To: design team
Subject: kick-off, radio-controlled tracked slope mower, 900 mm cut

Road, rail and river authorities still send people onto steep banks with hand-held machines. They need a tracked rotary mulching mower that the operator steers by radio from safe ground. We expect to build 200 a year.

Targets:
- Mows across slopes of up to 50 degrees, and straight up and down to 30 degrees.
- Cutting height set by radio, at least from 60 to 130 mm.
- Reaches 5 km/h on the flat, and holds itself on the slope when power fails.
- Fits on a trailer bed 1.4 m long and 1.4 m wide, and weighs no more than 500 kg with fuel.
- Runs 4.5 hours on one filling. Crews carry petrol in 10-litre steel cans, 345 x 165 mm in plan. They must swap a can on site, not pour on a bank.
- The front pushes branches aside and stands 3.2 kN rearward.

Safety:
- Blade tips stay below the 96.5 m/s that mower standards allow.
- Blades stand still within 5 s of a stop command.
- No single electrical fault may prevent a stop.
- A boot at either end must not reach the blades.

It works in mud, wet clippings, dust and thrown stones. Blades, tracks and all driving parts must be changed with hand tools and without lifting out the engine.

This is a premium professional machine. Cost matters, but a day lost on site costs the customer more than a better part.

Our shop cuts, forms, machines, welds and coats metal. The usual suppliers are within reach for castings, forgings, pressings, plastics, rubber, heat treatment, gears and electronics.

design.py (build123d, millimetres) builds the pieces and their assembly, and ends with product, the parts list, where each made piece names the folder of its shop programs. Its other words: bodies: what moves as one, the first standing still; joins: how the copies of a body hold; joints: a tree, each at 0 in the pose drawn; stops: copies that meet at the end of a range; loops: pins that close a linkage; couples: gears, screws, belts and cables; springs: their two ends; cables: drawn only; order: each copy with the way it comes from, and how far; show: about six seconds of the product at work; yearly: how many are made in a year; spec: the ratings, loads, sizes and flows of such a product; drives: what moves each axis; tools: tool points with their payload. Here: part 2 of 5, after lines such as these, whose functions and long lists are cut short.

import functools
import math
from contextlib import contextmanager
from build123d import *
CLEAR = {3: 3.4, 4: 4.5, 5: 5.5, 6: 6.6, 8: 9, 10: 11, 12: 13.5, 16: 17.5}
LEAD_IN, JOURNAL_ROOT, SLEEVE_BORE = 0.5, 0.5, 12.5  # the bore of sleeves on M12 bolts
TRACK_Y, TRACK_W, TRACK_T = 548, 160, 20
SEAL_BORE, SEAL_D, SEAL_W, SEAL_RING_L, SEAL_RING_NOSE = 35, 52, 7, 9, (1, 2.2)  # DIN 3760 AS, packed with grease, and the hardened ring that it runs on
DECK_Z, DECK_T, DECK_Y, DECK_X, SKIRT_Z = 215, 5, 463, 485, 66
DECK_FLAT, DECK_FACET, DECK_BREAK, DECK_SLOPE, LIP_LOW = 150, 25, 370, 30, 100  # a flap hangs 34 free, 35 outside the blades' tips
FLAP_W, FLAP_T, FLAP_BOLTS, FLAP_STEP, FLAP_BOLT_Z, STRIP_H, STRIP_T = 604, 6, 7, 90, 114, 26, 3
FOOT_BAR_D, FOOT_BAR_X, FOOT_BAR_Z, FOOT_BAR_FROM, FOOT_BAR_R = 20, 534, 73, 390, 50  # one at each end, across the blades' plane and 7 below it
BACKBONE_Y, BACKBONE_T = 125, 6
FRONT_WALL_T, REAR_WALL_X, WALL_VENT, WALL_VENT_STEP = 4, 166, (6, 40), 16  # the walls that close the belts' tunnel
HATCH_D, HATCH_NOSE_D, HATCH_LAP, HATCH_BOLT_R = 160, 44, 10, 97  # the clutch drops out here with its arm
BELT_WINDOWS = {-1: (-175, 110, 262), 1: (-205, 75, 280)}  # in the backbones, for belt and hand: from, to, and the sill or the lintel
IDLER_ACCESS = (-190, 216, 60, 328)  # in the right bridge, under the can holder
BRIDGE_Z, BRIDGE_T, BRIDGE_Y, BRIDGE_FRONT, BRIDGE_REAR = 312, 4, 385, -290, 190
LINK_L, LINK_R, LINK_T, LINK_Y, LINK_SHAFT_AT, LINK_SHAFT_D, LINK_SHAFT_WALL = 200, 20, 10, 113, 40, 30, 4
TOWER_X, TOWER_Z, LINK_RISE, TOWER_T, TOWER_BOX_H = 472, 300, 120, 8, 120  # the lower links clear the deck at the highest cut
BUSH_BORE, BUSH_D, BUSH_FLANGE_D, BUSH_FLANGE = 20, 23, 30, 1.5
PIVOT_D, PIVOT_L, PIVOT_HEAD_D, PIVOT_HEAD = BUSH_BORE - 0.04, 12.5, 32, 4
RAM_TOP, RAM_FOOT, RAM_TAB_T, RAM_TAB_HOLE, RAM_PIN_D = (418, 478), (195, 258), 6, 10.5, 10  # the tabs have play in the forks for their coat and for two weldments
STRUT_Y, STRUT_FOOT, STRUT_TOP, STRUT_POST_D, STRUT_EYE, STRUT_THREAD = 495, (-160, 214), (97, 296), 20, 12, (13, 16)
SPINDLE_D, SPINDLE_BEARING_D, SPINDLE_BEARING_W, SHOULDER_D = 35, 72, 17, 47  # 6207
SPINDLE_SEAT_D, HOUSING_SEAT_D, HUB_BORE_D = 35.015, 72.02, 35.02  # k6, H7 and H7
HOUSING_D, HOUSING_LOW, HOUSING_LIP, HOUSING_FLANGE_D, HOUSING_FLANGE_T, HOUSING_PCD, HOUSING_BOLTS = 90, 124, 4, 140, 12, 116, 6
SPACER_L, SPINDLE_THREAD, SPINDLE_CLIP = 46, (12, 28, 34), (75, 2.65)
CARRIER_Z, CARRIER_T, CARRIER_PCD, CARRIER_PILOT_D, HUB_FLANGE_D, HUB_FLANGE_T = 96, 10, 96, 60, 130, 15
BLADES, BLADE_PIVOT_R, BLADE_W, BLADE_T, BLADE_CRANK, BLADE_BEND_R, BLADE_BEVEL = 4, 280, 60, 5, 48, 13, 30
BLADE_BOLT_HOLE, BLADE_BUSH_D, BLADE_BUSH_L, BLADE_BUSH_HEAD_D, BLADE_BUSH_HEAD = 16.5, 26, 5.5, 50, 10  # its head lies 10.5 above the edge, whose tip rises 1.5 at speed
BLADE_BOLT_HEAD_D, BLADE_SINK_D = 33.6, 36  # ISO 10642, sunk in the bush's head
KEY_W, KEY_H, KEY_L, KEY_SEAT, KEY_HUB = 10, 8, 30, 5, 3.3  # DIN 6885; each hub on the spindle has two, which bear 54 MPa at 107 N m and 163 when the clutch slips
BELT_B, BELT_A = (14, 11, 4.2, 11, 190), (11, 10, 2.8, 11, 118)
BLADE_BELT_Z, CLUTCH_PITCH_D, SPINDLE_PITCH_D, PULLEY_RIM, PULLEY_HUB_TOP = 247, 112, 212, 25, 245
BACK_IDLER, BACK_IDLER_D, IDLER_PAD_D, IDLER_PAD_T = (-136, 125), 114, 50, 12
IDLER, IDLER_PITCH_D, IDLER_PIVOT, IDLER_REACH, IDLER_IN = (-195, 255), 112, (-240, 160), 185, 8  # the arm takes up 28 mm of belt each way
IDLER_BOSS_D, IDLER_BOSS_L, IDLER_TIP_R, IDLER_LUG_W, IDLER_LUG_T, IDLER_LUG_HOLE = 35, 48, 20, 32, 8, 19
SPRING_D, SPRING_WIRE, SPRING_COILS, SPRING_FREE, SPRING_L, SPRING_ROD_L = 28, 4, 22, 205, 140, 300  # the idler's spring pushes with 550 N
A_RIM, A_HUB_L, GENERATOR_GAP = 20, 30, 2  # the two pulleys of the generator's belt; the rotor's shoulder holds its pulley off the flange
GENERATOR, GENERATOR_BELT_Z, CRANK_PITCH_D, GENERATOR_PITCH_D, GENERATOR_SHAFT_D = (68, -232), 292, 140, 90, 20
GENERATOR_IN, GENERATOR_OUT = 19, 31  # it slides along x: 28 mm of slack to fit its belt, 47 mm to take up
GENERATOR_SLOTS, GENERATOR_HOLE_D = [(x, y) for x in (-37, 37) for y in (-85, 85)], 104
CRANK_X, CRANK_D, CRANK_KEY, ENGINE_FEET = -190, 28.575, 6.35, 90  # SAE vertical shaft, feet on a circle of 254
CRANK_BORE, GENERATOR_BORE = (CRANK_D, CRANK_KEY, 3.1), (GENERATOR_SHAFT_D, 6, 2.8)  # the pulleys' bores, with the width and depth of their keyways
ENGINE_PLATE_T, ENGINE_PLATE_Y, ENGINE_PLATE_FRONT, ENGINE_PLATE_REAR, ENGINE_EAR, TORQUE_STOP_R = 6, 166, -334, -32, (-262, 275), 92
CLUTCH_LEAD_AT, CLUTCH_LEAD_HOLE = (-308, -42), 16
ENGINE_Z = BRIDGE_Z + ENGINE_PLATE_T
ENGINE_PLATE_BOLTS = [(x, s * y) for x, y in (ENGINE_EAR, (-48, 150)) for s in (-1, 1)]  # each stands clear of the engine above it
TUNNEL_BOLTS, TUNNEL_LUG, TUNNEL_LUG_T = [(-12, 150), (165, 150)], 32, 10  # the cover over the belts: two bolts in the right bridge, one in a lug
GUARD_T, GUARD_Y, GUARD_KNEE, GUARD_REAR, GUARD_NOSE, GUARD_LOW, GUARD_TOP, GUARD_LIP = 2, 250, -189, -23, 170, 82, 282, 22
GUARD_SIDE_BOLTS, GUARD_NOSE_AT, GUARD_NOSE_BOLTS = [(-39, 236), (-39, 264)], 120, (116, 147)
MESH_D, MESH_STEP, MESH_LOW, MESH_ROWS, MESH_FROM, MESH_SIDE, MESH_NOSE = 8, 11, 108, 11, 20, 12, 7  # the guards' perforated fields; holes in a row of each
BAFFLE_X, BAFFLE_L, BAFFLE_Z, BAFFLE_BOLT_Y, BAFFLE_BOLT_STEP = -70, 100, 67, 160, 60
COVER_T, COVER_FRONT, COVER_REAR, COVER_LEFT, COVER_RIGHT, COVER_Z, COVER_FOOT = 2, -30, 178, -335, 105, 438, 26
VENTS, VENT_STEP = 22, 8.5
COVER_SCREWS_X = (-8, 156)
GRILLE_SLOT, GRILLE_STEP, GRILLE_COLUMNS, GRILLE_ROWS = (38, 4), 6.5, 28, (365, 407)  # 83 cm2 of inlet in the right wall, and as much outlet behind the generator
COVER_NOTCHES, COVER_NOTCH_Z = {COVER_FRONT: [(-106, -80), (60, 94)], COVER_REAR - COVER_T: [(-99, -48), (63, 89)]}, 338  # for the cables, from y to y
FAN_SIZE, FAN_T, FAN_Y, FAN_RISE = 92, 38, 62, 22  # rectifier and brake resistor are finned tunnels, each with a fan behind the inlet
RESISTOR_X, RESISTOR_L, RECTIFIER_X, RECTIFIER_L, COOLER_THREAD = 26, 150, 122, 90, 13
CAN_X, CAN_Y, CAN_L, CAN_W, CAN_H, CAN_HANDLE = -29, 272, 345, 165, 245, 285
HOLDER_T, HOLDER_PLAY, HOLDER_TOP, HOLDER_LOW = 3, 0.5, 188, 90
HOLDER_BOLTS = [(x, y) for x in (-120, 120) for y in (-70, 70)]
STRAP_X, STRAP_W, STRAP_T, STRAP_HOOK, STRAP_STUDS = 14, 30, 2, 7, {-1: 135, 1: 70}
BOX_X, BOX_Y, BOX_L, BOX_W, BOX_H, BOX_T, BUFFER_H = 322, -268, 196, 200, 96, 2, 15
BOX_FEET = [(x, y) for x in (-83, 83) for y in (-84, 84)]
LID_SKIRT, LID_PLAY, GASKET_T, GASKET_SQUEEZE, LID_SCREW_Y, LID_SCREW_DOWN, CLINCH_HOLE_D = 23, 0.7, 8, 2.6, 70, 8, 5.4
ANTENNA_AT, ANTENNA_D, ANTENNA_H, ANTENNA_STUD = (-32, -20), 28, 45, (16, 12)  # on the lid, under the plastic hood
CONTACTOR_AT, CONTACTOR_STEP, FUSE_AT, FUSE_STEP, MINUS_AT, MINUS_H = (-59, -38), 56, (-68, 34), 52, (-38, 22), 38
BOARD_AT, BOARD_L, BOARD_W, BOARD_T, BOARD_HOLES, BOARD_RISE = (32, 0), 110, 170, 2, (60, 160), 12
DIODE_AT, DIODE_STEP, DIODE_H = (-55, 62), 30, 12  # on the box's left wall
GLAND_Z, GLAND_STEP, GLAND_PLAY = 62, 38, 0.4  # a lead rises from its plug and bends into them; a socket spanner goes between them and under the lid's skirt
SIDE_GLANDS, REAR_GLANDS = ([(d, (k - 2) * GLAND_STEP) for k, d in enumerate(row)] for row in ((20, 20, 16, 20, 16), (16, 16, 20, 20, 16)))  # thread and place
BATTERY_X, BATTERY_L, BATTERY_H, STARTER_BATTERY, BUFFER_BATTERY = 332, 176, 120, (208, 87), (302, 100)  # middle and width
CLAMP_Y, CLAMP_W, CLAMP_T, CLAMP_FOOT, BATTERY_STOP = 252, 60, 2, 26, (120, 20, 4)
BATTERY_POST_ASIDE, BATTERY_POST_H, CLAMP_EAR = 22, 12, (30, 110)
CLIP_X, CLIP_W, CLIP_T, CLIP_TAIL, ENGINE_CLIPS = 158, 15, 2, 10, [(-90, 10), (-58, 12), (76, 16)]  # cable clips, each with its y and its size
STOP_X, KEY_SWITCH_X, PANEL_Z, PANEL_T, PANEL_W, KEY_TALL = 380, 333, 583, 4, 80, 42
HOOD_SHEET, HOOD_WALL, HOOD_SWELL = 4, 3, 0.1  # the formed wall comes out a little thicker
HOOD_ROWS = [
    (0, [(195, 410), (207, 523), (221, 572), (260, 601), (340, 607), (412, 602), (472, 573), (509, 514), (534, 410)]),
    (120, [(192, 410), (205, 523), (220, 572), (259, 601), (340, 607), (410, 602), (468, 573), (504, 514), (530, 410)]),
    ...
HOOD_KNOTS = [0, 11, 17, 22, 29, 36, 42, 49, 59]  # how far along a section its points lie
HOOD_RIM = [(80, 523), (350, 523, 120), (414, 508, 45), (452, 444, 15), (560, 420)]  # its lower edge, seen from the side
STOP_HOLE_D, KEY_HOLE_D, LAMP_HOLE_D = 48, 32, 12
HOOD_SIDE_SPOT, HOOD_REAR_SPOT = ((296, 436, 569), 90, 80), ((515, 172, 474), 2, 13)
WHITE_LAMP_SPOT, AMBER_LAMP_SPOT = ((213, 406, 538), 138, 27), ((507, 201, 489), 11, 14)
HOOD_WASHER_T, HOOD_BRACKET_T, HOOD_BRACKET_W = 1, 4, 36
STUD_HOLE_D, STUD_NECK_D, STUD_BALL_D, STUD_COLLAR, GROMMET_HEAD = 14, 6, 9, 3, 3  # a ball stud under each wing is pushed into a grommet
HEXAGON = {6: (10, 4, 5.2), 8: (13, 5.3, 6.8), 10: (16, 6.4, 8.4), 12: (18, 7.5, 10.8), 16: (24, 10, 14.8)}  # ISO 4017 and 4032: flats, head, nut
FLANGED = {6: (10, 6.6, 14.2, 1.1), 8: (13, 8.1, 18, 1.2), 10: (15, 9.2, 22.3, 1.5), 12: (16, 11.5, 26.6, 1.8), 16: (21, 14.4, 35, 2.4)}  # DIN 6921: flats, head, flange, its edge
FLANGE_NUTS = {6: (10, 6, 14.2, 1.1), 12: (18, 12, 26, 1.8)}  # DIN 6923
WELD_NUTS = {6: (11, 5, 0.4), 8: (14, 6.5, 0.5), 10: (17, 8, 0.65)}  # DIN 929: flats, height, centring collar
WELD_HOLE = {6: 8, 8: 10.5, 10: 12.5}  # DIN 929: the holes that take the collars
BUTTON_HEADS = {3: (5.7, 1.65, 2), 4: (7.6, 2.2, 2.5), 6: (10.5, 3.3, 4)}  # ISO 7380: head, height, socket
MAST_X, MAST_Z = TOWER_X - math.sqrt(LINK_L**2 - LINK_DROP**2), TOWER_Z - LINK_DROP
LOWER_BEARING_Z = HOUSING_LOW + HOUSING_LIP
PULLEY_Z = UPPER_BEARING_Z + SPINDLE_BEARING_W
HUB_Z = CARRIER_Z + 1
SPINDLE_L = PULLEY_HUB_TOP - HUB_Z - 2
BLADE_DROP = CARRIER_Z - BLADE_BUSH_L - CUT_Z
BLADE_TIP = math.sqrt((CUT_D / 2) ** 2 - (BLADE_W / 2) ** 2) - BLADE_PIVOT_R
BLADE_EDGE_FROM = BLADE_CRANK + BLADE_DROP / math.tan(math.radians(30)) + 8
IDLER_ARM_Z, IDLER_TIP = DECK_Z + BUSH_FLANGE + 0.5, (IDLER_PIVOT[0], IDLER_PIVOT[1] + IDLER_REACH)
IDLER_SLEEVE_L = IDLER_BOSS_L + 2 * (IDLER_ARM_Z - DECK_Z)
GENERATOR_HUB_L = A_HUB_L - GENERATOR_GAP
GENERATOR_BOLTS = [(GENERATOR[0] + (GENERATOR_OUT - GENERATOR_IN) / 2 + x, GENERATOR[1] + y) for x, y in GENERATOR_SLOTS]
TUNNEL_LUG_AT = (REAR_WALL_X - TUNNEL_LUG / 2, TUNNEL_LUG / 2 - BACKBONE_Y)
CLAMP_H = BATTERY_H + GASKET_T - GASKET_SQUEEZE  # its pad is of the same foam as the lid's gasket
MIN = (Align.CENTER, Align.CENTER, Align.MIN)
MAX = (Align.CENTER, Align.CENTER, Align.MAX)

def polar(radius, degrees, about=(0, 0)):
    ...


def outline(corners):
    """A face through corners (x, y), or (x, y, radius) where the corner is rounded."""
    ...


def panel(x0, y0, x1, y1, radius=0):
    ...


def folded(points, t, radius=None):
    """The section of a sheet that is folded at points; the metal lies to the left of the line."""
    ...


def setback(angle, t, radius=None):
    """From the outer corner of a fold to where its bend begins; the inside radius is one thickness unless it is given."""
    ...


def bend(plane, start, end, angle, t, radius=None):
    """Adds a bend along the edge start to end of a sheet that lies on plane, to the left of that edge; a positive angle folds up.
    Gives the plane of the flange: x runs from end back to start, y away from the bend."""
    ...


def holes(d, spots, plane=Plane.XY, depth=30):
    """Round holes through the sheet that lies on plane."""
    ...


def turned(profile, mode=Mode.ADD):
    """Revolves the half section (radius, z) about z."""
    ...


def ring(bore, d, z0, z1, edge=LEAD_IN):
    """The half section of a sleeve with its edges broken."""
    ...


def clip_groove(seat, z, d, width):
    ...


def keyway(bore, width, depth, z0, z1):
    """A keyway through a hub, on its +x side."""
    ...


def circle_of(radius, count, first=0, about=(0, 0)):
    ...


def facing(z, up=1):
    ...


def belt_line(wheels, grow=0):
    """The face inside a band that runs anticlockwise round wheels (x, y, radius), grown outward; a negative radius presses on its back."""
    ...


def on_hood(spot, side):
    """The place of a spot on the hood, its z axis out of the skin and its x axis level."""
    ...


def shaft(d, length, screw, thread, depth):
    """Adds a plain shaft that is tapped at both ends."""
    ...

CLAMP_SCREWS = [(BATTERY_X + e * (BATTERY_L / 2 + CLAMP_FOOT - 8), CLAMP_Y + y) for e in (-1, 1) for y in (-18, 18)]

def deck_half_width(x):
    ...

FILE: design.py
HATCH_BOLTS, TORQUE_STOP = [(CRANK_X, s * HATCH_BOLT_R) for s in (-1, 1)], (CRANK_X - TORQUE_STOP_R, 0)
FLAP_BOLTS_Y = [FLAP_STEP * (k - (FLAP_BOLTS - 1) / 2) for k in range(FLAP_BOLTS)]


def make_deck_top():
    """Flat in the middle; both ends slope down and end in a lip for the flaps."""
    plane, flat = facing(DECK_Z - DECK_T), DECK_BREAK - setback(DECK_SLOPE, DECK_T)
    slope = (DECK_X - DECK_BREAK) / math.cos(math.radians(DECK_SLOPE)) - setback(DECK_SLOPE, DECK_T) - setback(90 - DECK_SLOPE, DECK_T)
    lip_top = DECK_Z - (DECK_X - DECK_BREAK) * math.tan(math.radians(DECK_SLOPE)) - setback(90 - DECK_SLOPE, DECK_T)
    wide, narrow = deck_half_width(flat), deck_half_width(DECK_X - 6)
    with BuildPart() as top:
        extrude(plane * outline([(flat, -wide), (flat, wide), (DECK_FLAT, DECK_Y, 8), (-DECK_FLAT, DECK_Y, 8), (-flat, wide), (-flat, -wide), (-DECK_FLAT, -DECK_Y, 8), (DECK_FLAT, -DECK_Y, 8)]), DECK_T)
        for end in (-1, 1):
            ramp = bend(plane, (end * flat, -end * wide), (end * flat, end * wide), -DECK_SLOPE, DECK_T)
            extrude(ramp * outline([(0, 0), (2 * wide, 0), (wide + narrow, slope), (wide - narrow, slope)]), DECK_T)
            lip = bend(ramp, (wide + narrow, slope), (wide - narrow, slope), DECK_SLOPE - 90, DECK_T)
            extrude(lip * panel(0, 0, 2 * narrow, lip_top - LIP_LOW), DECK_T)
            holes(CLEAR[6], [(narrow + y, lip_top - FLAP_BOLT_Z) for y in FLAP_BOLTS_Y], lip, DECK_T + 1)
        holes(HOUSING_D + 0.5, [(0, 0)], plane)
        holes(CLEAR[10], circle_of(HOUSING_PCD / 2, HOUSING_BOLTS), plane)
        holes(SLEEVE_BORE, [IDLER_PIVOT, BACK_IDLER], plane)
        extrude(plane * belt_line([(CRANK_X, 0, HATCH_D / 2), (*TORQUE_STOP, HATCH_NOSE_D / 2)]), DECK_T, mode=Mode.SUBTRACT)
        holes(WELD_HOLE[8], HATCH_BOLTS, plane)
    return top.part


def make_hatch():
    """It carries the clutch's torque stop, so that the clutch is free once it is off."""
    with BuildPart() as hatch:
        extrude(belt_line([(*HATCH_BOLTS[0], 14), (CRANK_X, 0, HATCH_D / 2 + HATCH_LAP), (*HATCH_BOLTS[1], 14), (*TORQUE_STOP, HATCH_NOSE_D / 2 + HATCH_LAP)]), DECK_T)
        holes(CLEAR[8], HATCH_BOLTS)
        holes(SLEEVE_BORE, [TORQUE_STOP])
    return hatch.part


def foot_bar_corner(x, side):
    """A point on the bar's axis where it lies along a deck wall."""
    return x, side * (deck_half_width(x) + FOOT_BAR_D / 2 / math.cos(math.radians(DECK_FACET))), 0


FOOT_BAR_LINE = [foot_bar_corner(x, s) for x, s in ((FOOT_BAR_FROM, -1), (FOOT_BAR_X, -1), (FOOT_BAR_X, 1), (FOOT_BAR_FROM, 1))]


def make_foot_bar():
    start, corner = (Vector(point) for point in FOOT_BAR_LINE[:2])
    with BuildPart() as bar:
        with BuildLine() as run:
            FilletPolyline(*FOOT_BAR_LINE, radius=FOOT_BAR_R)
        with BuildSketch(Plane(start, z_dir=corner - start)):
            Circle(FOOT_BAR_D / 2)
        sweep(path=run.line)
    return bar.part


def tunnel_wall(t, vents):
    """Adds a wall between the backbones, drawn as seen from the rear, with vents that a finger can't pass."""
    top = BRIDGE_Z - 1
    extrude(panel(-BACKBONE_Y, DECK_Z, BACKBONE_Y, top), t)
    with BuildSketch(mode=Mode.PRIVATE) as louvres:
        with Locations(*[(s * k * WALL_VENT_STEP, top - 12 - WALL_VENT[1] / 2) for s in (-1, 1) for k in vents]):
            SlotOverall(WALL_VENT[1], WALL_VENT[0], rotation=90)
    extrude(louvres.sketch, t, mode=Mode.SUBTRACT)


def make_front_wall():
    with BuildPart() as wall:
        tunnel_wall(FRONT_WALL_T, range(1, 8))
    return wall.part


def make_rear_wall():
    """It also carries the actuator's pull to the backbones."""
    with BuildPart() as wall:
        tunnel_wall(BACKBONE_T, range(3, 7))
    return wall.part


def make_deck_wall():
    """The left wall; the right one is the same piece turned about."""
    plane, flat, high = Plane.XZ.offset(DECK_Y - DECK_T), DECK_FLAT - setback(DECK_FACET, DECK_T), DECK_Z - DECK_T - SKIRT_Z
    run = lambda x: (x - DECK_FLAT) / math.cos(math.radians(DECK_FACET)) - setback(DECK_FACET, DECK_T)
    knee, far = DECK_BREAK - 3, DECK_X - DECK_T - 1
    fall = (far - knee) * math.tan(math.radians(DECK_SLOPE))
    with BuildPart() as wall:
        extrude(plane * panel(-flat, SKIRT_Z, flat, SKIRT_Z + high), DECK_T)
        facet = bend(plane, (flat, SKIRT_Z), (flat, SKIRT_Z + high), -DECK_FACET, DECK_T)
        extrude(facet * outline([(0, 0), (high, 0), (high, run(far), 25), (fall, run(far)), (0, run(knee))]), DECK_T)
        mirror(about=Plane.YZ)
    return wall.part


def backbone(side):
    """Stands on the deck, carries the engine plate, and rises at the rear to the lift's pivots."""
    front, top = ENGINE_PLATE_FRONT, MAST_Z + LINK_RISE
    with BuildPart() as plate:
        extrude(outline([(front, DECK_Z), (MAST_X + 50, DECK_Z), (MAST_X + 26, top + 26, 24), (MAST_X - 20, top + 26, 24), (BRIDGE_REAR + 2, BRIDGE_Z), (front, BRIDGE_Z)]), BACKBONE_T)
        holes(SLEEVE_BORE, [(MAST_X, MAST_Z), (MAST_X, top)])
        start, end, level = BELT_WINDOWS[side]
        if side < 0:
            extrude(panel(start, level, end, BRIDGE_Z + 20, 15), BACKBONE_T, mode=Mode.SUBTRACT)  # the generator's belt passes
        else:
            extrude(panel(start, DECK_Z - 20, end, level, 15), BACKBONE_T, mode=Mode.SUBTRACT)  # the blade belt runs out to its idlers
    return plate.part


def make_backbone_left():
    return backbone(-1)


def make_backbone_right():
    return backbone(1)


def bridge(side):
    plane, back, inner, t = facing(BRIDGE_Z - BRIDGE_T), setback(90, BRIDGE_T), BACKBONE_Y + BACKBONE_T, BRIDGE_T
    x0, x1, y1, drop = BRIDGE_FRONT + back, BRIDGE_REAR - back, BRIDGE_Y - back, BRIDGE_Z - DECK_Z - back
    with BuildPart() as box:
        extrude(plane * outline([(x0, inner), (x1, inner), (x1, y1 - t), (x1 - t, y1 - t), (x1 - t, y1), (x0 + t, y1), (x0 + t, y1 - t), (x0, y1 - t)]), t)
        for start, end in (((x1, inner), (x1, y1 - t)), ((x1 - t, y1), (x0 + t, y1)), ((x0, y1 - t), (x0, inner))):
            extrude(bend(plane, start, end, -90, t) * panel(0, 0, math.dist(start, end), drop), t)
        holes(WELD_HOLE[10], [(x, y) for x, y in ENGINE_PLATE_BOLTS if y > 0], plane, 5)
        if side < 0:
            keyhole = [(GENERATOR[0] - GENERATOR_IN, -GENERATOR[1], GENERATOR_HOLE_D / 2), (GENERATOR[0] + GENERATOR_OUT, -GENERATOR[1], GENERATOR_HOLE_D / 4)]
            extrude(plane * belt_line(keyhole), t, mode=Mode.SUBTRACT)  # the pulley drops through its wide end
            holes(WELD_HOLE[8], [(x, -y) for x, y in GENERATOR_BOLTS], plane, 5)
            holes(WELD_HOLE[6], [(x, -COVER_SCREWS_Y[0]) for x in COVER_SCREWS_X], plane, 5)
            mirror(about=Plane.XZ, mode=Mode.REPLACE)
        else:
            holes(WELD_HOLE[6], [(CAN_X + x, CAN_Y + y) for x, y in HOLDER_BOLTS], plane, 5)
            holes(WELD_HOLE[8], TUNNEL_BOLTS, plane, 5)
            extrude(plane * panel(*IDLER_ACCESS, 20), t, mode=Mode.SUBTRACT)
            holes(SLEEVE_BORE, [(IDLER_TIP[1], BLADE_BELT_Z)], Plane.YZ.offset(BRIDGE_FRONT), 5)  # the rod of the idler's spring
    return box.part


COVER_SCREWS_Y = (COVER_LEFT - COVER_FOOT + 10, COVER_RIGHT + COVER_FOOT - 10)


def make_bridge_left():
    return bridge(-1)


def make_bridge_right():
    return bridge(1)


def make_tunnel_lug():
    half = TUNNEL_LUG / 2
    with BuildPart() as lug:
        extrude(outline([(-half, -half), (half, -half), (half, half), (-half, half, 12)]), TUNNEL_LUG_T)
        holes(8, [(0, 0)])
    return lug.part


def make_deck_tab():
    low, wall = DECK_Z - RAM_FOOT[1], REAR_WALL_X + BACKBONE_T - RAM_FOOT[0]
    with BuildPart() as tab:
        extrude(outline([(wall, low), (25, low), (11, 11, 9), (wall, 11)]), RAM_TAB_T)
        holes(RAM_TAB_HOLE, [(0, 0)])
    return tab.part


def make_flap():
    with BuildPart() as flap:
        extrude(panel(-FLAP_W / 2, SKIRT_Z - FLAP_BOLT_Z, FLAP_W / 2, STRIP_H / 2, 6), FLAP_T)
        holes(CLEAR[6], [(y, 0) for y in FLAP_BOLTS_Y])
    return flap.part


def make_flap_strip():
    with BuildPart() as strip:
        extrude(panel(-FLAP_W / 2, -STRIP_H / 2, FLAP_W / 2, STRIP_H / 2, 4), STRIP_T)
        holes(CLEAR[6], [(y, 0) for y in FLAP_BOLTS_Y])
    return strip.part


# ---------------------------------------------------------------- lift
def make_lift_link():
    with BuildPart() as link:
        extrude(panel(-LINK_R, -LINK_R, LINK_L + LINK_R, LINK_R, LINK_R), LINK_T)
        holes(BUSH_D, [(0, 0), (LINK_L, 0)])
        holes(12, [(LINK_SHAFT_AT, 0)])  # vents the cross shaft
    return link.part


def make_lift_shaft():
    with BuildPart() as tube:
        Cylinder(LINK_SHAFT_D / 2, 2 * LINK_Y)
        Cylinder(LINK_SHAFT_D / 2 - LINK_SHAFT_WALL, 2 * LINK_Y, mode=Mode.SUBTRACT)
    return tube.part


def top_hat(bore, d, length, head_d, head, sink=LEAD_IN):
    """A hardened journal that a bolt clamps on the face at z = 0; sink is the depth of the cone in its head."""
    a, r, e = bore / 2, d / 2, LEAD_IN
    with BuildPart() as sleeve:
        turned([(a + e, 0), (r - e, 0), (r, e), (r, length, JOURNAL_ROOT), (head_d / 2 - e, length), (head_d / 2, length + e), (head_d / 2, length + head - e), (head_d / 2 - e, length + head), (a + sink, length + head), (a, length + head - sink), (a, e)])
    return sleeve.part


def make_pivot_sleeve():
    return top_hat(SLEEVE_BORE, PIVOT_D, PIVOT_L, PIVOT_HEAD_D, PIVOT_HEAD)


# ---------------------------------------------------------------- spindle and blades
def make_spindle_housing():
    """z = 0 is its lower end; the flange lies under the deck and the collar above it centres it."""
    seat, r, top = HOUSING_SEAT_D / 2, HOUSING_D / 2, DECK_Z - HOUSING_LOW
    flange, clip = top - DECK_T, PULLEY_Z - HOUSING_LOW
    with BuildPart() as housing:
        turned([(seat - 5, 0), (r - 2, 0), (r, 2), (r, flange - HOUSING_FLANGE_T, 3), (HOUSING_FLANGE_D / 2 - 1, flange - HOUSING_FLANGE_T), (HOUSING_FLANGE_D / 2, flange - HOUSING_FLANGE_T + 1), (HOUSING_FLANGE_D / 2, flange - 1),
                (HOUSING_FLANGE_D / 2 - 1, flange), (r, flange), (r, top - 1), (r - 1, top), (seat + 1, top), (seat, top - 1), (seat, HOUSING_LIP), (seat - 5, HOUSING_LIP)])
        clip_groove(seat, clip, *SPINDLE_CLIP)  # DIN 472, 72 x 2.5
        holes(10, circle_of(HOUSING_PCD / 2, HOUSING_BOLTS), facing(flange - HOUSING_FLANGE_T))
    return housing.part


def make_outer_spacer():
    with BuildPart() as spacer:
        turned(ring(SPINDLE_BEARING_D - 10, SPINDLE_BEARING_D - 0.3, 0, SPACER_L))
    return spacer.part


def make_inner_spacer():
    with BuildPart() as spacer:
        turned(ring(SPINDLE_D + 0.2, SPINDLE_D + 10, 0, SPACER_L))
    return spacer.part


SPINDLE_KEYS = [[end * Rot(0, 0, turn) * Pos(SPINDLE_D / 2 - KEY_SEAT, 0, 0) for turn in (0, 180)] for end in (Pos(0, 0, 0), Pos(0, 0, SPINDLE_L) * Rot(180, 0, 0))]


def end_key(start=0):
    """The seat of a key that is square at z = start and round at its other end."""
    return Plane.YZ * outline([(-KEY_W / 2, start), (KEY_W / 2, start), (KEY_W / 2, KEY_L, KEY_W / 2), (-KEY_W / 2, KEY_L, KEY_W / 2)])


def make_spindle():
    """Two keyseats face each other at each end, and run out there."""
    with BuildPart() as spindle:
        shaft(SPINDLE_SEAT_D, SPINDLE_L, *SPINDLE_THREAD)
        extrude([place * end_key(-1) for end in SPINDLE_KEYS for place in end], KEY_SEAT + 1, mode=Mode.SUBTRACT)
    return spindle.part


def spindle_keyways(length):
    reach = SPINDLE_D / 2 + KEY_HUB
    extrude(panel(-reach, -KEY_W / 2, reach, KEY_W / 2), length, mode=Mode.SUBTRACT)


def make_carrier_hub():
    bore, seat, top = HUB_BORE_D / 2, CARRIER_Z + CARRIER_T - HUB_Z, LOWER_BEARING_Z - HUB_Z
    r, pilot, nose = HUB_FLANGE_D / 2, CARRIER_PILOT_D / 2, SHOULDER_D / 2
    with BuildPart() as hub:
        turned([(bore + 1, 0), (pilot - 1, 0), (pilot, 1), (pilot, seat), (r - 1, seat), (r, seat + 1), (r, seat + HUB_FLANGE_T - 1), (r - 1, seat + HUB_FLANGE_T), (nose, seat + HUB_FLANGE_T, 1.5), (nose, top - LEAD_IN), (nose - LEAD_IN, top),
                (bore + LEAD_IN, top), (bore, top - LEAD_IN), (bore, 1)])
        spindle_keyways(top)
        holes(12, circle_of(CARRIER_PCD / 2, BLADES, 45), facing(seat))
    return hub.part


def make_blade_carrier():
    corners = []
    for k in range(BLADES):
        turn = 360 * k / BLADES
        for across in (-1, 1):
            corners.append((*polar(across * 32, turn + 90, polar(BLADE_PIVOT_R + 34, turn)), 30))
        corners.append((*polar(78, turn + 180 / BLADES), 50))
    with BuildPart() as carrier:
        extrude(outline(corners), CARRIER_T)
        holes(CARRIER_PILOT_D + 0.3, [(0, 0)])
        holes(CLEAR[12], circle_of(CARRIER_PCD / 2, BLADES, 45))
        holes(BLADE_BOLT_HOLE, circle_of(BLADE_PIVOT_R, BLADES))
    return carrier.part


def blade_blank():
    """Cranked so that it cuts below its bush."""
    half, foot = BLADE_W / 2, BLADE_CRANK + BLADE_DROP / math.tan(math.radians(30))
    with BuildPart() as blank:
        extrude(Plane.XZ * folded([(-half, BLADE_DROP), (BLADE_CRANK, BLADE_DROP), (foot, 0), (BLADE_TIP, 0)], BLADE_T, BLADE_BEND_R), half, both=True)
        extrude(outline([(-half, -half, half), (BLADE_TIP + 1, -half), (BLADE_TIP + 1, half), (-half, half, half)]), 40, mode=Mode.INTERSECT)
        holes(BLADE_BUSH_D + 2 * JOURNAL_ROOT, [(0, 0)], facing(BLADE_DROP))
    return blank.part


def make_blade():
    """Both edges are ground."""
    half, run = BLADE_W / 2, (BLADE_T + 1) / math.tan(math.radians(BLADE_BEVEL))
    with BuildPart() as blade:
        add(blade_blank())
        for s in (-1, 1):
            extrude(Plane.YZ.offset(BLADE_EDGE_FROM) * outline([(s * half, 0), (s * (half - run), BLADE_T + 1), (s * half, BLADE_T + 1)]), BLADE_TIP, mode=Mode.SUBTRACT)
    return blade.part


def make_blade_bush():
    return top_hat(BLADE_BOLT_HOLE, BLADE_BUSH_D, BLADE_BUSH_L, BLADE_BUSH_HEAD_D, BLADE_BUSH_HEAD, (BLADE_SINK_D - BLADE_BOLT_HOLE) / 2)


def v_section(pitch_d, section, under):
    """The flanks of the groove in a pulley of pitch_d, from its rim to so far under the datum line: each corner as its height over that line and its place across."""
    width, _, over, _, small = section
    lean = math.tan(math.radians((34 if pitch_d <= small else 38) / 2))
    return [(up, s * (width / 2 + up * lean)) for up, s in ((over, -1), (-under, -1), (-under, 1), (over, 1))]


def v_groove(pitch_d, z, section):
    """The half section of a groove whose top is flush with the belt."""
    return [(pitch_d / 2 + up, z + across) for up, across in v_section(pitch_d, section, section[3])]


def make_spindle_pulley():
    bore, nose, hub, middle = HUB_BORE_D / 2, SHOULDER_D / 2, PULLEY_HUB_TOP - PULLEY_Z, BLADE_BELT_Z - PULLEY_Z
    groove = v_groove(SPINDLE_PITCH_D, middle, BELT_B)
    rim, low, high = groove[0][0], middle - PULLEY_RIM / 2, middle + PULLEY_RIM / 2
    with BuildPart() as pulley:
        turned([(bore + LEAD_IN, 0), (nose - LEAD_IN, 0), (nose, LEAD_IN), (nose, 8), (nose + 8, 16), (nose + 8, low, 3), (rim - 1, low), (rim, low + 1), *groove, (rim, high - 1), (rim - 1, high),
                (rim - 19, high), (rim - 22, hub, 2), (bore + 1, hub), (bore, hub - 1), (bore, LEAD_IN)])
        spindle_keyways(hub)
    return pulley.part


def a_pulley(pitch_d, length, bore_d, key_w, key_depth):
    bore, groove = bore_d / 2 + 0.01, v_groove(pitch_d, A_RIM / 2, BELT_A)
    rim, hub = groove[0][0], bore_d / 2 + 10
    with BuildPart() as pulley:
        turned([(bore + LEAD_IN, 0), (rim - 1, 0), (rim, 1), *groove, (rim, A_RIM - 1), (rim - 1, A_RIM), (hub, A_RIM, 1.5), (hub, length - 1), (hub - 1, length), (bore + 1, length), (bore, length - 1), (bore, LEAD_IN)])
        keyway(bore_d, key_w, key_depth, 0, length)
    return pulley.part


def make_crank_pulley():
    return a_pulley(CRANK_PITCH_D, A_HUB_L, *CRANK_BORE)


def make_generator_pulley():
    return a_pulley(GENERATOR_PITCH_D, GENERATOR_HUB_L, *GENERATOR_BORE)


def make_idler_arm():
    seat = (IDLER[0] - IDLER_PIVOT[0], IDLER[1] - IDLER_PIVOT[1])
    with BuildPart() as arm:
        extrude(belt_line([(0, 0, IDLER_BOSS_D / 2 + 8), (*seat, IDLER_TIP_R), (0, IDLER_REACH, IDLER_TIP_R)]), LINK_T)
        holes(IDLER_BOSS_D + 0.4, [(0, 0)])
        holes(12, [seat])
    return arm.part


def make_idler_boss():
    """It holds a bush at each end, one on either side of the belt's plane."""
    with BuildPart() as boss:
        turned(ring(BUSH_D, IDLER_BOSS_D, 0, IDLER_BOSS_L))
    return boss.part


def make_idler_sleeve():
    return top_hat(SLEEVE_BORE, PIVOT_D, IDLER_SLEEVE_L, PIVOT_HEAD_D, PIVOT_HEAD)


def make_idler_lug():
    """It stands on the arm's tip, and the spring presses on it round the rod."""
    half, foot = IDLER_LUG_W / 2, IDLER_ARM_Z + LINK_T - BLADE_BELT_Z
    with BuildPart() as lug:
        extrude(outline([(-half, foot), (half, foot), (half, half, 10), (-half, half, 10)]), IDLER_LUG_T)
        holes(IDLER_LUG_HOLE, [(0, 0)])
    return lug.part


def make_idler_pad():
    with BuildPart() as pad:
        Cylinder(IDLER_PAD_D / 2, IDLER_PAD_T, align=MIN)
        holes(SLEEVE_BORE, [(0, 0)])
    return pad.part


def coil(bore, d, length):
    with BuildPart() as spring:
        Cylinder(d / 2, length, align=MIN)
        holes(bore, [(0, 0)], depth=length)
    return spring.part


def make_idler_spring():
    return coil(SPRING_D - 2 * SPRING_WIRE, SPRING_D, SPRING_L)


# ---------------------------------------------------------------- engine plate, guards, cover and can holder
def make_engine_plate():
    feet, (x, y) = [(CRANK_X + e * ENGINE_FEET, s * ENGINE_FEET) for e in (-1, 1) for s in (-1, 1)], ENGINE_EAR
    half = [(ENGINE_PLATE_REAR, ENGINE_PLATE_Y, 6), (x + 48, ENGINE_PLATE_Y, 12), (x + 16, y + 17, 14), (x - 18, y + 17, 14), (BRIDGE_FRONT, ENGINE_PLATE_Y, 15), (ENGINE_PLATE_FRONT, BACKBONE_Y + BACKBONE_T, 6)]
    with BuildPart() as plate:
        extrude(outline(half + [(px, -py, r) for px, py, r in half[::-1]]), ENGINE_PLATE_T)
        holes(80, [(CRANK_X, 0)])
        holes(CLEAR[10], feet + ENGINE_PLATE_BOLTS)
        holes(CLUTCH_LEAD_HOLE, [CLUTCH_LEAD_AT])
    return plate.part


def cooler_bolts(length, x=0, y=0):
    """The four threads under a finned tunnel whose fan's back stands at x, y."""
    return [(x + aside, y - back) for aside in (-30, 30) for back in (15, length - 15)]


COOLER_BOLTS = cooler_bolts(RESISTOR_L, RESISTOR_X, FAN_Y) + cooler_bolts(RECTIFIER_L, RECTIFIER_X, FAN_Y)


def make_tunnel_cover():
    """It carries rectifier and brake resistor, comes off with the engine in place, and lays open the spindle's pulley and both belts."""
    with BuildPart() as cover:
        extrude(panel(ENGINE_PLATE_REAR + 1, -BACKBONE_Y - BACKBONE_T - 2, BRIDGE_REAR - 4, ENGINE_PLATE_Y, 6), ENGINE_PLATE_T)
        holes(CLEAR[8], [*TUNNEL_BOLTS, TUNNEL_LUG_AT])
        holes(6, [(CLIP_X, y + d / 2 + CLIP_TAIL) for y, d in ENGINE_CLIPS])
        holes(6, [(x, COVER_SCREWS_Y[1]) for x in COVER_SCREWS_X])
        holes(CLEAR[6], COOLER_BOLTS)
    return cover.part


def mesh(columns):
    """Staggered holes, each as its distance from the guard's knee and its height."""
    return [(MESH_FROM + (k + row % 2 / 2) * MESH_STEP, MESH_LOW + row * MESH_STEP * math.sin(math.radians(60))) for row in range(MESH_ROWS) for k in range(columns - row % 2)]

def engine_guard(side):
    """In the engine's own coordinates: a side and a nose at 45 degrees, each perforated and with a lip on top."""
    plane, knee, top = Plane.XZ.offset(GUARD_Y - GUARD_T), GUARD_KNEE + setback(45, GUARD_T), GUARD_TOP - setback(90, GUARD_T)
    nose_l, high, lip = GUARD_NOSE - setback(45, GUARD_T), top - 3 - GUARD_LOW, GUARD_LIP - setback(90, GUARD_T)
    with BuildPart() as guard:
        extrude(plane * outline([(knee, GUARD_LOW), (GUARD_REAR, GUARD_LOW, 8), (GUARD_REAR, top), (knee + 3, top), (knee + 3, top - 3), (knee, top - 3)]), GUARD_T)
        span = GUARD_REAR - knee - 3
        extrude(bend(plane, (GUARD_REAR, top), (knee + 3, top), -90, GUARD_T) * outline([(0, 0), (span, 0), (span, lip, 4), (6, lip)]), GUARD_T)
        nose = bend(plane, (knee, top - 3), (knee, GUARD_LOW), -45, GUARD_T)
        extrude(nose * outline([(0, 0), (high, 0), (high, 3), (high + 3, 3), (high + 3, nose_l), (10, nose_l, 8)]), GUARD_T)
        extrude(bend(nose, (high + 3, 3), (high + 3, nose_l), -90, GUARD_T) * outline([(0, 0), (nose_l - 3, 0), (nose_l - 9, lip), (0, lip, 4)]), GUARD_T)
        holes(MESH_D, [(GUARD_KNEE + along, z) for along, z in mesh(MESH_SIDE)], plane, 4)
        holes(MESH_D, [(z - GUARD_LOW, along - setback(45, GUARD_T)) for along, z in mesh(MESH_NOSE)], nose, 4)
        holes(CLEAR[6], GUARD_SIDE_BOLTS, plane, 4)
        holes(CLEAR[6], [(z - GUARD_LOW, GUARD_NOSE_AT - setback(45, GUARD_T)) for z in GUARD_NOSE_BOLTS], nose, 4)
        if side > 0:
            mirror(about=Plane.XZ, mode=Mode.REPLACE)
    return guard.part


def make_engine_guard_left():
    return engine_guard(-1)


def make_engine_guard_right():
    return engine_guard(1)


def make_heat_baffle():
    """Hangs under a cylinder; y = 0 is its line of screws."""
    with BuildPart() as baffle:
        extrude(Plane.YZ * folded([(-14, 0), (GUARD_Y - 10 - BAFFLE_BOLT_Y, 0), (GUARD_Y - 10 - BAFFLE_BOLT_Y, -18)][::-1], GUARD_T), BAFFLE_L / 2, both=True)
        holes(CLEAR[6], [(s * BAFFLE_BOLT_STEP / 2, 0) for s in (-1, 1)], facing(-GUARD_T))
    return baffle.part


def grille(plane, middle):
    """Two rows of upright slots through the cover's wall that lies on plane."""
    long, wide = GRILLE_SLOT
    with BuildSketch(plane, mode=Mode.PRIVATE) as field:
        with Locations(*[(middle, z) for z in GRILLE_ROWS]):
            with GridLocations(GRILLE_STEP, 0, GRILLE_COLUMNS, 1):
                SlotOverall(long, wide, rotation=90)
    extrude(field.sketch, COVER_T, mode=Mode.SUBTRACT)


def make_generator_cover():
    """Two fans draw 200 m3/h through its right wall and blow it over the generator, and out at the left and the rear."""
    plane, back = facing(COVER_Z - COVER_T), setback(90, COVER_T)
    x0, x1, y0, y1 = COVER_FRONT + back, COVER_REAR - back, COVER_LEFT + back, COVER_RIGHT - back
    span = x1 - x0 - 4
    with BuildPart() as cover:
        extrude(plane * panel(x0, y0 + 2, x1, y1 - 2), COVER_T)
        extrude(plane * panel(x0 + 2, y0, x1 - 2, y1), COVER_T)
        for start, end in (((x1, y0 + 2), (x1, y1 - 2)), ((x0, y1 - 2), (x0, y0 + 2))):
            extrude(bend(plane, start, end, -90, COVER_T) * panel(0, 0, y1 - y0 - 4, COVER_Z - ENGINE_Z - back - 1), COVER_T)
        notches = [Plane.YZ.offset(x) * panel(start, BRIDGE_Z, end, COVER_NOTCH_Z, 6) for x, spans in COVER_NOTCHES.items() for start, end in spans]
        extrude(notches, COVER_T, mode=Mode.SUBTRACT)
        for start, end, floor in (((x1 - 2, y1), (x0 + 2, y1), ENGINE_Z), ((x0 + 2, y0), (x1 - 2, y0), BRIDGE_Z)):
            drop, wall = COVER_Z - floor - 2 * back, bend(plane, start, end, -90, COVER_T)
            extrude(wall * panel(0, 0, span, drop), COVER_T)
            extrude(bend(wall, (span, drop), (0, drop), 90, COVER_T) * outline([(0, 0), (span, 0), (span, COVER_FOOT - 2, 4), (0, COVER_FOOT - 2, 4)]), COVER_T)
        with BuildSketch(wall):
            with Locations((span / 2, 20)):
                with GridLocations(VENT_STEP, 0, VENTS, 1):
                    SlotOverall(24, 4, rotation=65)
        extrude(amount=COVER_T, mode=Mode.SUBTRACT)
        grille(Plane.XZ.offset(-COVER_RIGHT), (COVER_FRONT + COVER_REAR) / 2)
        grille(Plane.YZ.offset(COVER_REAR - COVER_T), GENERATOR[1])
        holes(CLEAR[6], [(x, y) for x in COVER_SCREWS_X for y in COVER_SCREWS_Y], facing(BRIDGE_Z), 12)
    return cover.part


HOLDER_Y, CAN_LIFT = CAN_W / 2 + HOLDER_PLAY + HOLDER_T, 8  # the can stands on its two ribs, over the bolt heads


def make_can_holder():
    """Its four walls stand free and spring, so that they hold the can without rattling. Its floor closes the way to the idler."""
    back = setback(90, HOLDER_T)
    x, y = CAN_L / 2 + HOLDER_PLAY + HOLDER_T - back, HOLDER_Y - back
    span, tall, low = 2 * x - 6, HOLDER_TOP - back, HOLDER_LOW - back
    with BuildPart() as holder:
        extrude(panel(-x, -y + 3, x, y - 3), HOLDER_T)
        extrude(panel(-x + 3, -y, x - 3, y), HOLDER_T)
        for e in (-1, 1):
            extrude(bend(Plane.XY, (e * x, -e * (y - 3)), (e * x, e * (y - 3)), 90, HOLDER_T) * outline([(0, 0), (2 * y - 6, 0), (2 * y - 6, 40, 8), (0, 40, 8)]), HOLDER_T)
        extrude(bend(Plane.XY, (-x + 3, -y), (x - 3, -y), 90, HOLDER_T) * outline([(0, 0), (span, 0), (span, low, 8), (span / 2 + 25, tall, 10), (span / 2 - 45, tall, 10), (0, tall - 62, 8)]), HOLDER_T)
        extrude(bend(Plane.XY, (x - 3, y), (-x + 3, y), 90, HOLDER_T) * outline([(0, 0), (span, 0), (span, low, 8), (0, low, 8)]), HOLDER_T)
        holes(CLEAR[6], HOLDER_BOLTS, depth=5)
        for s, height in STRAP_STUDS.items():
            holes(6, [(STRAP_X, height)], Plane.XZ.offset(-s * (HOLDER_Y - HOLDER_T / 2) - HOLDER_T / 2), 5)
    return holder.part


def make_can_strap():
    """Its ends hook over the holder's studs by bayonet slots, where wing nuts clamp them."""
    top = HOLDER_T + CAN_HANDLE
    with BuildPart() as strap:
        extrude(Plane.YZ * folded([(-HOLDER_Y, STRAP_STUDS[-1] - 12), (-HOLDER_Y, top), (HOLDER_Y, top), (HOLDER_Y, STRAP_STUDS[1] - 12)], STRAP_T), STRAP_W / 2, both=True)
        for s, height in STRAP_STUDS.items():
            r = CLEAR[6] / 2
            fork = outline([(STRAP_HOOK - r, height - 20), (STRAP_HOOK + r, height - 20), (STRAP_HOOK + r, height + r, r), (-r, height + r, r), (-r, height - r, r), (STRAP_HOOK - r, height - r)])
            extrude(Plane.XZ.offset(-s * HOLDER_Y) * fork, 2 * STRAP_T, both=True, mode=Mode.SUBTRACT)
    return strap.part


# ---------------------------------------------------------------- electrical box and hood
CONTACTOR_SCREWS = [(CONTACTOR_AT[0], CONTACTOR_AT[1] + s * CONTACTOR_STEP / 2) for s in (-1, 1)]
FUSE_SCREWS = [(FUSE_AT[0], FUSE_AT[1] + s * FUSE_STEP / 2) for s in (-1, 1)]
BOARD_SCREWS = [(e * x, y) for e in (-1, 1) for x, y in ((BOARD_HOLES[0] / 2, -BOARD_HOLES[1] / 2), (BOARD_L / 2 - 5, 8), (BOARD_HOLES[0] / 2, BOARD_HOLES[1] / 2))]
LID_SCREWS = [(s * LID_SCREW_Y, BOX_H - LID_SCREW_DOWN) for s in (-1, 1)]
RECEIVER_SCREWS = [(s * 36, 62) for s in (-1, 1)]
DIODE_SCREWS = [(DIODE_AT[0] + e * DIODE_STEP / 2, DIODE_AT[1]) for e in (-1, 1)]


def make_electrical_box():
    """Floor and sides; the two ends are welded in all round."""
    y = BOX_W / 2
    with BuildPart() as box:
        extrude(Plane.YZ * folded([(-y, BOX_H), (-y, 0), (y, 0), (y, BOX_H)], BOX_T), BOX_L / 2, both=True)
        holes(CLEAR[6], BOX_FEET, depth=3)
        holes(CLEAR[4], [*CONTACTOR_SCREWS, *FUSE_SCREWS, MINUS_AT], depth=3)
        holes(CLEAR[3], [(BOARD_AT[0] + x, BOARD_AT[1] + y) for x, y in BOARD_SCREWS], depth=3)
        holes(CLINCH_HOLE_D, LID_SCREWS, Plane.XZ.offset(-BOX_W / 2), BOX_W + 1)  # M4 clinch nuts
        holes(CLEAR[4], DIODE_SCREWS, Plane.XZ.offset(BOX_W / 2 - BOX_T), 3)
        for d, x in SIDE_GLANDS:
            holes(d + GLAND_PLAY, [(x, GLAND_Z)], Plane.XZ.offset(-BOX_W / 2), 3)
    return box.part


def box_end(openings):
    y = BOX_W / 2 - BOX_T
    with BuildPart() as end:
        extrude(outline([(-y, BOX_T, BOX_T), (y, BOX_T, BOX_T), (y, BOX_H), (-y, BOX_H)]), BOX_T)
        for d, spot in openings:
            holes(d, [spot])
    return end.part


def make_box_front():
    return box_end([(CLEAR[4], spot) for spot in RECEIVER_SCREWS])


def make_box_rear():
    return box_end([(d + GLAND_PLAY, (y, GLAND_Z)) for d, y in REAR_GLANDS])


LID_L, LID_W = BOX_L + 2 * (LID_PLAY + BOX_T), BOX_W + 2 * (LID_PLAY + BOX_T)
LID_Z = BOX_H + GASKET_T - GASKET_SQUEEZE + BOX_T


def make_box_lid():
    """Its screws draw the skirts in, until they lie on the box. The gasket covers its corners' reliefs, and the open seams lie outside the seal."""
    t, back = BOX_T, setback(90, BOX_T)
    x, y, grow = LID_L / 2 - back, LID_W / 2 - back, 2 * t - 0.3
    with BuildPart() as lid:
        extrude(panel(-x, -y + t, x, y - t), t)
        extrude(panel(-x + t, -y, x - t, y), t)
        for start, end in (((x, -y + t), (x, y - t)), ((x - t, y), (-x + t, y)), ((-x, y - t), (-x, -y + t)), ((-x + t, -y), (x - t, -y))):
            span = math.dist(start, end)
            extrude(bend(Plane.XY, start, end, 90, t) * outline([(0, 0), (span, 0), (span, t), (span + grow, t), (span + grow, LID_SKIRT - back), (-grow, LID_SKIRT - back), (-grow, t), (0, t)]), t)
        holes(CLEAR[4], [(x, LID_Z - z) for x, z in LID_SCREWS], Plane.XZ.offset(-LID_W / 2), LID_W + 1)
        holes(ANTENNA_STUD[0] + 0.3, [(ANTENNA_AT[0], -ANTENNA_AT[1])], depth=3)
    return lid.part


def make_lid_gasket():
    with BuildPart() as gasket:
        extrude(panel(-BOX_L / 2 - 0.5, -BOX_W / 2 - 0.5, BOX_L / 2 + 0.5, BOX_W / 2 + 0.5, 1), GASKET_T)
        extrude(panel(-BOX_L / 2 + 10, -BOX_W / 2 + 10, BOX_L / 2 - 10, BOX_W / 2 - 10, 4), GASKET_T, mode=Mode.SUBTRACT)
    return gasket.part


def make_controller_board():
    with BuildPart() as board:
        extrude(panel(-BOARD_L / 2, -BOARD_W / 2, BOARD_L / 2, BOARD_W / 2), BOARD_T)
        holes(3.2, BOARD_SCREWS)
    return board.part


CLAMP_CLIP = (6, 10 - CLAMP_EAR[1])  # the screw of the starter cables' clip


def make_battery_clamp():
    """An ear on its bridge holds the starter's cables."""
    x, toe, (wide, long) = BATTERY_L / 2 + 1, BATTERY_L / 2 + CLAMP_FOOT + 2, CLAMP_EAR
    with BuildPart() as clamp:
        extrude(Plane.XZ * folded([(-toe, 0), (-x, 0), (-x, CLAMP_H), (x, CLAMP_H), (x, 0), (toe, 0)], CLAMP_T), CLAMP_W / 2, both=True)
        extrude(facing(CLAMP_H) * outline([(-wide / 2, 0), (-wide / 2, -long, 6), (wide / 2, -long, 6), (wide / 2, 0)]), CLAMP_T)
        holes(CLEAR[6], [(sx - BATTERY_X, sy - CLAMP_Y) for sx, sy in CLAMP_SCREWS], depth=4)
        holes(CLEAR[6], [CLAMP_CLIP], facing(CLAMP_H))
    return clamp.part


def make_battery_pad():
    with BuildPart() as pad:
        extrude(panel(10 - BATTERY_L / 2, -CLAMP_W / 2, BATTERY_L / 2 - 10, CLAMP_W / 2, 4), GASKET_T)
    return pad.part


def even(rows, count):
    """Rows of numbers at even steps, on curves that pass through the given rows and never overshoot them."""
    steps = [math.hypot(b[0] - a[0], max(abs(v - u) for u, v in zip(a[1:], b[1:]))) for a, b in zip(rows, rows[1:])]
    rates = [[(v - u) / h for u, v in zip(a, b)] for a, b, h in zip(rows, rows[1:], steps)]
    slopes = [rates[0], *([2 * p * q / (p + q) if p * q > 0 else 0 for p, q in zip(a, b)] for a, b in zip(rates, rates[1:])), rates[-1]]
    out = []
    for i in range(count):
        s, k = i * sum(steps) / (count - 1), 0
        while k < len(steps) - 1 and s > steps[k]:
            s, k = s - steps[k], k + 1
        t, h = s / steps[k], steps[k]
        out.append([(1 + 2 * t) * (1 - t) ** 2 * a + t * (1 - t) ** 2 * h * p + t * t * (3 - 2 * t) * b + t * t * (t - 1) * h * q for a, b, p, q in zip(rows[k], rows[k + 1], slopes[k], slopes[k + 1])])
    return out


@functools.cache
def hood_body():
    """The solid under the hood's skin, lofted through its sections."""
    rows = [[y, *(v for point in points for v in point)] for y, points in HOOD_ROWS]
    sections = []
    for y, *numbers in even([[-row[0], *row[1:]] for row in rows[:0:-1]] + rows, 61):
        points = [(x, y, z) for x, z in zip(numbers[::2], numbers[1::2])]
        sections.append(Wire([Edge.make_spline(points, parameters=HOOD_KNOTS), Edge.make_line(points[-1], points[0])]))
    return Solid.make_loft(sections)


@functools.cache
def hood_room():
    """The solid inside the hood's wall: a second loft, one wall under the skin, that runs out below."""
    skin, low, count, sections = hood_body().faces().sort_by(SortBy.AREA)[-1], HOOD_ROWS[0][1][0][1] - 2, 90, []
    for j in range(count + 1):
        points = [skin.position_at(i / 24, j / count) - skin.normal_at(i / 24, j / count) * HOOD_WALL for i in range(25)]
        if j in (0, count):
            points = [Vector(p.X, points[12].Y, p.Z) for p in points]
        for end in (0, -1):
            points[end] = Vector(points[end].X, points[end].Y, low)
        sections.append(Wire([Edge.make_spline(points, parameters=list(range(25))), Edge.make_line(points[-1], points[0])]))
    return Solid.make_loft(sections)


def hood_holes():
    """Place and diameter of the holes for the mounts and the lamps."""
    return [(on_hood(spot, s), d) for s in (-1, 1) for spot, d in ((HOOD_REAR_SPOT, 8), (WHITE_LAMP_SPOT, LAMP_HOLE_D), (AMBER_LAMP_SPOT, LAMP_HOLE_D))]


def make_hood():
    with BuildPart() as hood:
        add(hood_body())
        extrude(Plane.XZ * outline([(HOOD_RIM[0][0], 0), *HOOD_RIM, (HOOD_RIM[-1][0], 0)]), TRACK_Y, both=True, mode=Mode.SUBTRACT)
        add(hood_room(), mode=Mode.SUBTRACT)
        holes(STOP_HOLE_D, [(STOP_X, 0)], facing(PANEL_Z))
        holes(KEY_HOLE_D, [(KEY_SWITCH_X, 0)], facing(PANEL_Z))
        for place, d in hood_holes():
            holes(d, [(0, 0)], Plane(place).offset(-8), 12)
    return hood.part


# ---------------------------------------------------------------- bought: fasteners and bearings
def hexagon(flats, z0, z1, both=True):
    """Adds a hexagon with its corners turned off."""
    r, drop = flats / 2, flats * 0.06
    prism = Solid.extrude(outline([polar(r / math.cos(math.pi / 6), 60 * k) for k in range(6)]).moved(Pos(0, 0, z0)), (0, 0, z1 - z0))
    low = [(r - 0.01, z0), (1.2 * r, z0 + drop)] if both else [(1.2 * r, z0)]
    add(prism & Solid.revolve(Plane.XZ * outline([(0, z0), *low, (1.2 * r, z1 - drop), (r - 0.01, z1), (0, z1)]), 360, Axis.Z))


def shank(d, length):
    tip = min(0.6, 0.12 * d)
    turned([(0, 0), (0, -length), (d / 2 - tip, -length), (d / 2, tip - length), (d / 2, 0)])


def socket(flats, top, depth):
    extrude(facing(top) * outline([polar(flats / 2 / math.cos(math.pi / 6), 60 * k) for k in range(6)]), -depth, mode=Mode.SUBTRACT)


def flange(flats, high, d, edge):
    hexagon(flats, edge, high, both=False)
    turned([(0, 0), (d / 2, 0), (d / 2, edge), (flats / 2 - 0.1, edge + 0.22 * (d - flats)), (0, edge + 0.22 * (d - flats))])


def make_hex_bolt(d, length):
    with BuildPart() as bolt:
        hexagon(HEXAGON[d][0], 0, HEXAGON[d][1])
        shank(d, length)
    return bolt.part


def make_flange_bolt(d, length):
    with BuildPart() as bolt:
        flange(*FLANGED[d])
        shank(d, length)
    return bolt.part


def make_button_screw(d, length):
    head, high, key = BUTTON_HEADS[d]
    with BuildPart() as screw:
        turned([(0, 0), (head / 2, 0), (head / 2, 0.15 * high), (0.4 * head, 0.72 * high, high), (0.21 * head + 0.3, high), (0, high)])
        shank(d, length)
        socket(key, high, 0.6 * high)
    return screw.part


def make_countersunk_screw(d, length, head_d, key):
    """z = 0 is the top of its head."""
    with BuildPart() as screw:
        shank(d, length)
        turned([(0, 0), (head_d / 2, 0), (0, -head_d / 2)])
        socket(key, 0, 0.3 * d)
    return screw.part


def make_shoulder_screw():
    with BuildPart() as screw:
        turned([(0, -11), (2.4, -11), (3, -10.4), (3, -2.6), (2.2, -2), (2.2, 0), (3.99, 0), (3.99, STRUT_EYE), (6.5, STRUT_EYE), (6.5, STRUT_EYE + 5), (6, STRUT_EYE + 5.5), (0, STRUT_EYE + 5.5)])
        socket(4, STRUT_EYE + 5.5, 3.3)
    return screw.part


def make_nut(d, insert=False):
    flats, _, high = HEXAGON[d]
    with BuildPart() as nut:
        hexagon(flats, 0, high)
        if insert:
            turned([(0, high), (0.47 * flats, high), (0.4 * flats, high + 0.3 * d), (0, high + 0.3 * d)])
        holes(d, [(0, 0)])
    return nut.part


def make_flange_nut(d):
    with BuildPart() as nut:
        flange(*FLANGE_NUTS[d])
        holes(d, [(0, 0)])
    return nut.part


def make_weld_nut(d):
    flats, high, collar = WELD_NUTS[d]
    with BuildPart() as nut:
        hexagon(flats, 0, high, both=False)
        Cylinder(WELD_HOLE[d] / 2 - 0.05, collar, align=MAX)
        holes(d, [(0, 0)], facing(-collar))
    return nut.part


def make_wing_nut():
    with BuildPart() as nut:
        turned([(0, 0), (6, 0), (4.8, 7.8), (0, 7.8)])
        extrude(Plane.XZ * outline([(4, 2.8), (8, 2.8), (15, 13.8), (13, 15.6), (9, 15.6), (4, 7)]), 1.2, both=True)
        mirror(about=Plane.YZ)
        holes(6, [(0, 0)])
    return nut.part


def make_clinch_nut():
    with BuildPart() as nut:
        turned([(2, -0.9), (2.7, -0.9), (2.7, 0), (3.95, 0), (3.95, 2), (2, 2)])
    return nut.part


def make_stud():
    with BuildPart() as stud:
        turned([(0, 0), (3, 0), (3, 15.4), (2.4, 16), (0, 16)])
    return stud.part


def make_rod(length):
    with BuildPart() as rod:
        shank(12, length)
    return rod.part


def make_ball_stud():
    """Its thread points up from z = 0; the ball snaps through a grommet."""
    neck, ball = STUD_NECK_D / 2, STUD_BALL_D / 2
    under = -STUD_COLLAR - GROMMET_HEAD - HOOD_BRACKET_T - 4
    with BuildPart() as stud:
        hexagon(10, -STUD_COLLAR, 0)
        turned([(0, under - 1), (neck, under - 1), (neck, -1), (3, 0), (3, 5), (2.4, 5.6), (0, 5.6)])
        with Locations((0, 0, under - math.sqrt(ball**2 - neck**2))):
            Sphere(ball)
    return stud.part


def make_washer(bore, d, t):
    with BuildPart() as washer:
        Cylinder(d / 2, t, align=MIN)
        holes(bore, [(0, 0)], depth=t + 1)
    return washer.part


def make_bearing_ring(bore, d, width):
    with BuildPart() as race:
        turned(ring(bore, d, 0, width, 0.3))
    return race.part


def make_shaft_seal():
    """z = 0 is its face toward the mud; a dust lip lies ahead of the sprung one."""
    r, room = SEAL_BORE / 2, (SEAL_D - SEAL_BORE) / 2
    case = [(0.93, 0), (1, 0.1), (1, 0.9), (0.93, 1), (0.76, 1), (0.72, 0.95), (0.72, 0.28)]
    lips = [(0.3, 0.28), (0.25, 0.42), (0.4, 0.62), (0.36, 0.88), (0.3, 0.95), (0.23, 0.95), (0, 0.72), (0.2, 0.28), (0.2, 0.18), (0, 0.1), (0, 0.04), (0.22, 0)]
    with BuildPart() as seal:
        turned([(r + a * room, b * SEAL_W) for a, b in case] + [(r + a * SEAL_W, b * SEAL_W) for a, b in lips])
    return seal.part


def make_circlip(groove, t, wide, lug):
    """DIN 472: it thins toward its two lugs."""
    r, gap = groove / 2, groove / 14
    with BuildPart() as clip:
        with BuildSketch():
            Circle(r)
            with Locations((0, -0.2 * wide)):
                Circle(r - 0.8 * wide, mode=Mode.SUBTRACT)
            add(panel(-gap - 6, -r + 2.5, gap + 6, -r + lug + 0.5, 1))
            add(panel(-gap, -r - 1, gap, 0), mode=Mode.SUBTRACT)
        extrude(amount=t)
        holes(2.5, [(s * (gap + 3), -r + lug - 2) for s in (-1, 1)])
    return clip.part


def make_bush():
    a, b = BUSH_BORE / 2, BUSH_D / 2
    with BuildPart() as bush:
        turned([(a, 0), (BUSH_FLANGE_D / 2, 0), (BUSH_FLANGE_D / 2, BUSH_FLANGE), (b, BUSH_FLANGE), (b, BUSH_FLANGE + LINK_T - 0.6), (b - 0.3, BUSH_FLANGE + LINK_T), (a, BUSH_FLANGE + LINK_T)])
    return bush.part


def make_key(width, high, length):
    """It lies along z; x = 0 is its seat."""
    with BuildPart() as key:
        with BuildSketch(Plane.YZ):
            SlotOverall(length, width, rotation=90)
        extrude(amount=high)
    return key.part


def make_end_key():
    with BuildPart() as key:
        extrude(end_key(), KEY_H)
    return key.part


def key_seat(d, width, depth, length, z):
    with BuildSketch(Plane.YZ.offset(d / 2 - depth), mode=Mode.PRIVATE) as seat:
        with Locations((0, z)):
            SlotOverall(length, width, rotation=90)
    return seat.sketch


def make_clevis_pin():
    with BuildPart() as pin:
        turned([(0, -40), (4.2, -40), (5, -38), (5, 0), (9, 0), (9, 3), (8, 4), (0, 4)])
        holes(3.2, [(0, -35.5)], Plane.XZ.offset(-10))
    return pin.part


def make_split_pin():
    """Its eye stands on z = 0 and its legs are opened below the pin."""
    with BuildPart() as pin:
        extrude(Plane.XZ * outline([(-1.1, 0), (-1.1, -10.6), (-7, -14.5), (-6.4, -15.5), (0, -11.6), (8.4, -16.8), (9, -15.8), (1.1, -10.6), (1.1, 0), (2.8, 2.4, 2), (2.8, 6.4, 2.7), (-2.8, 6.4, 2.7), (-2.8, 2.4, 2)]), 1, both=True)
        holes(2.8, [(0, 3.6)], Plane.XZ.offset(-2))
    return pin.part
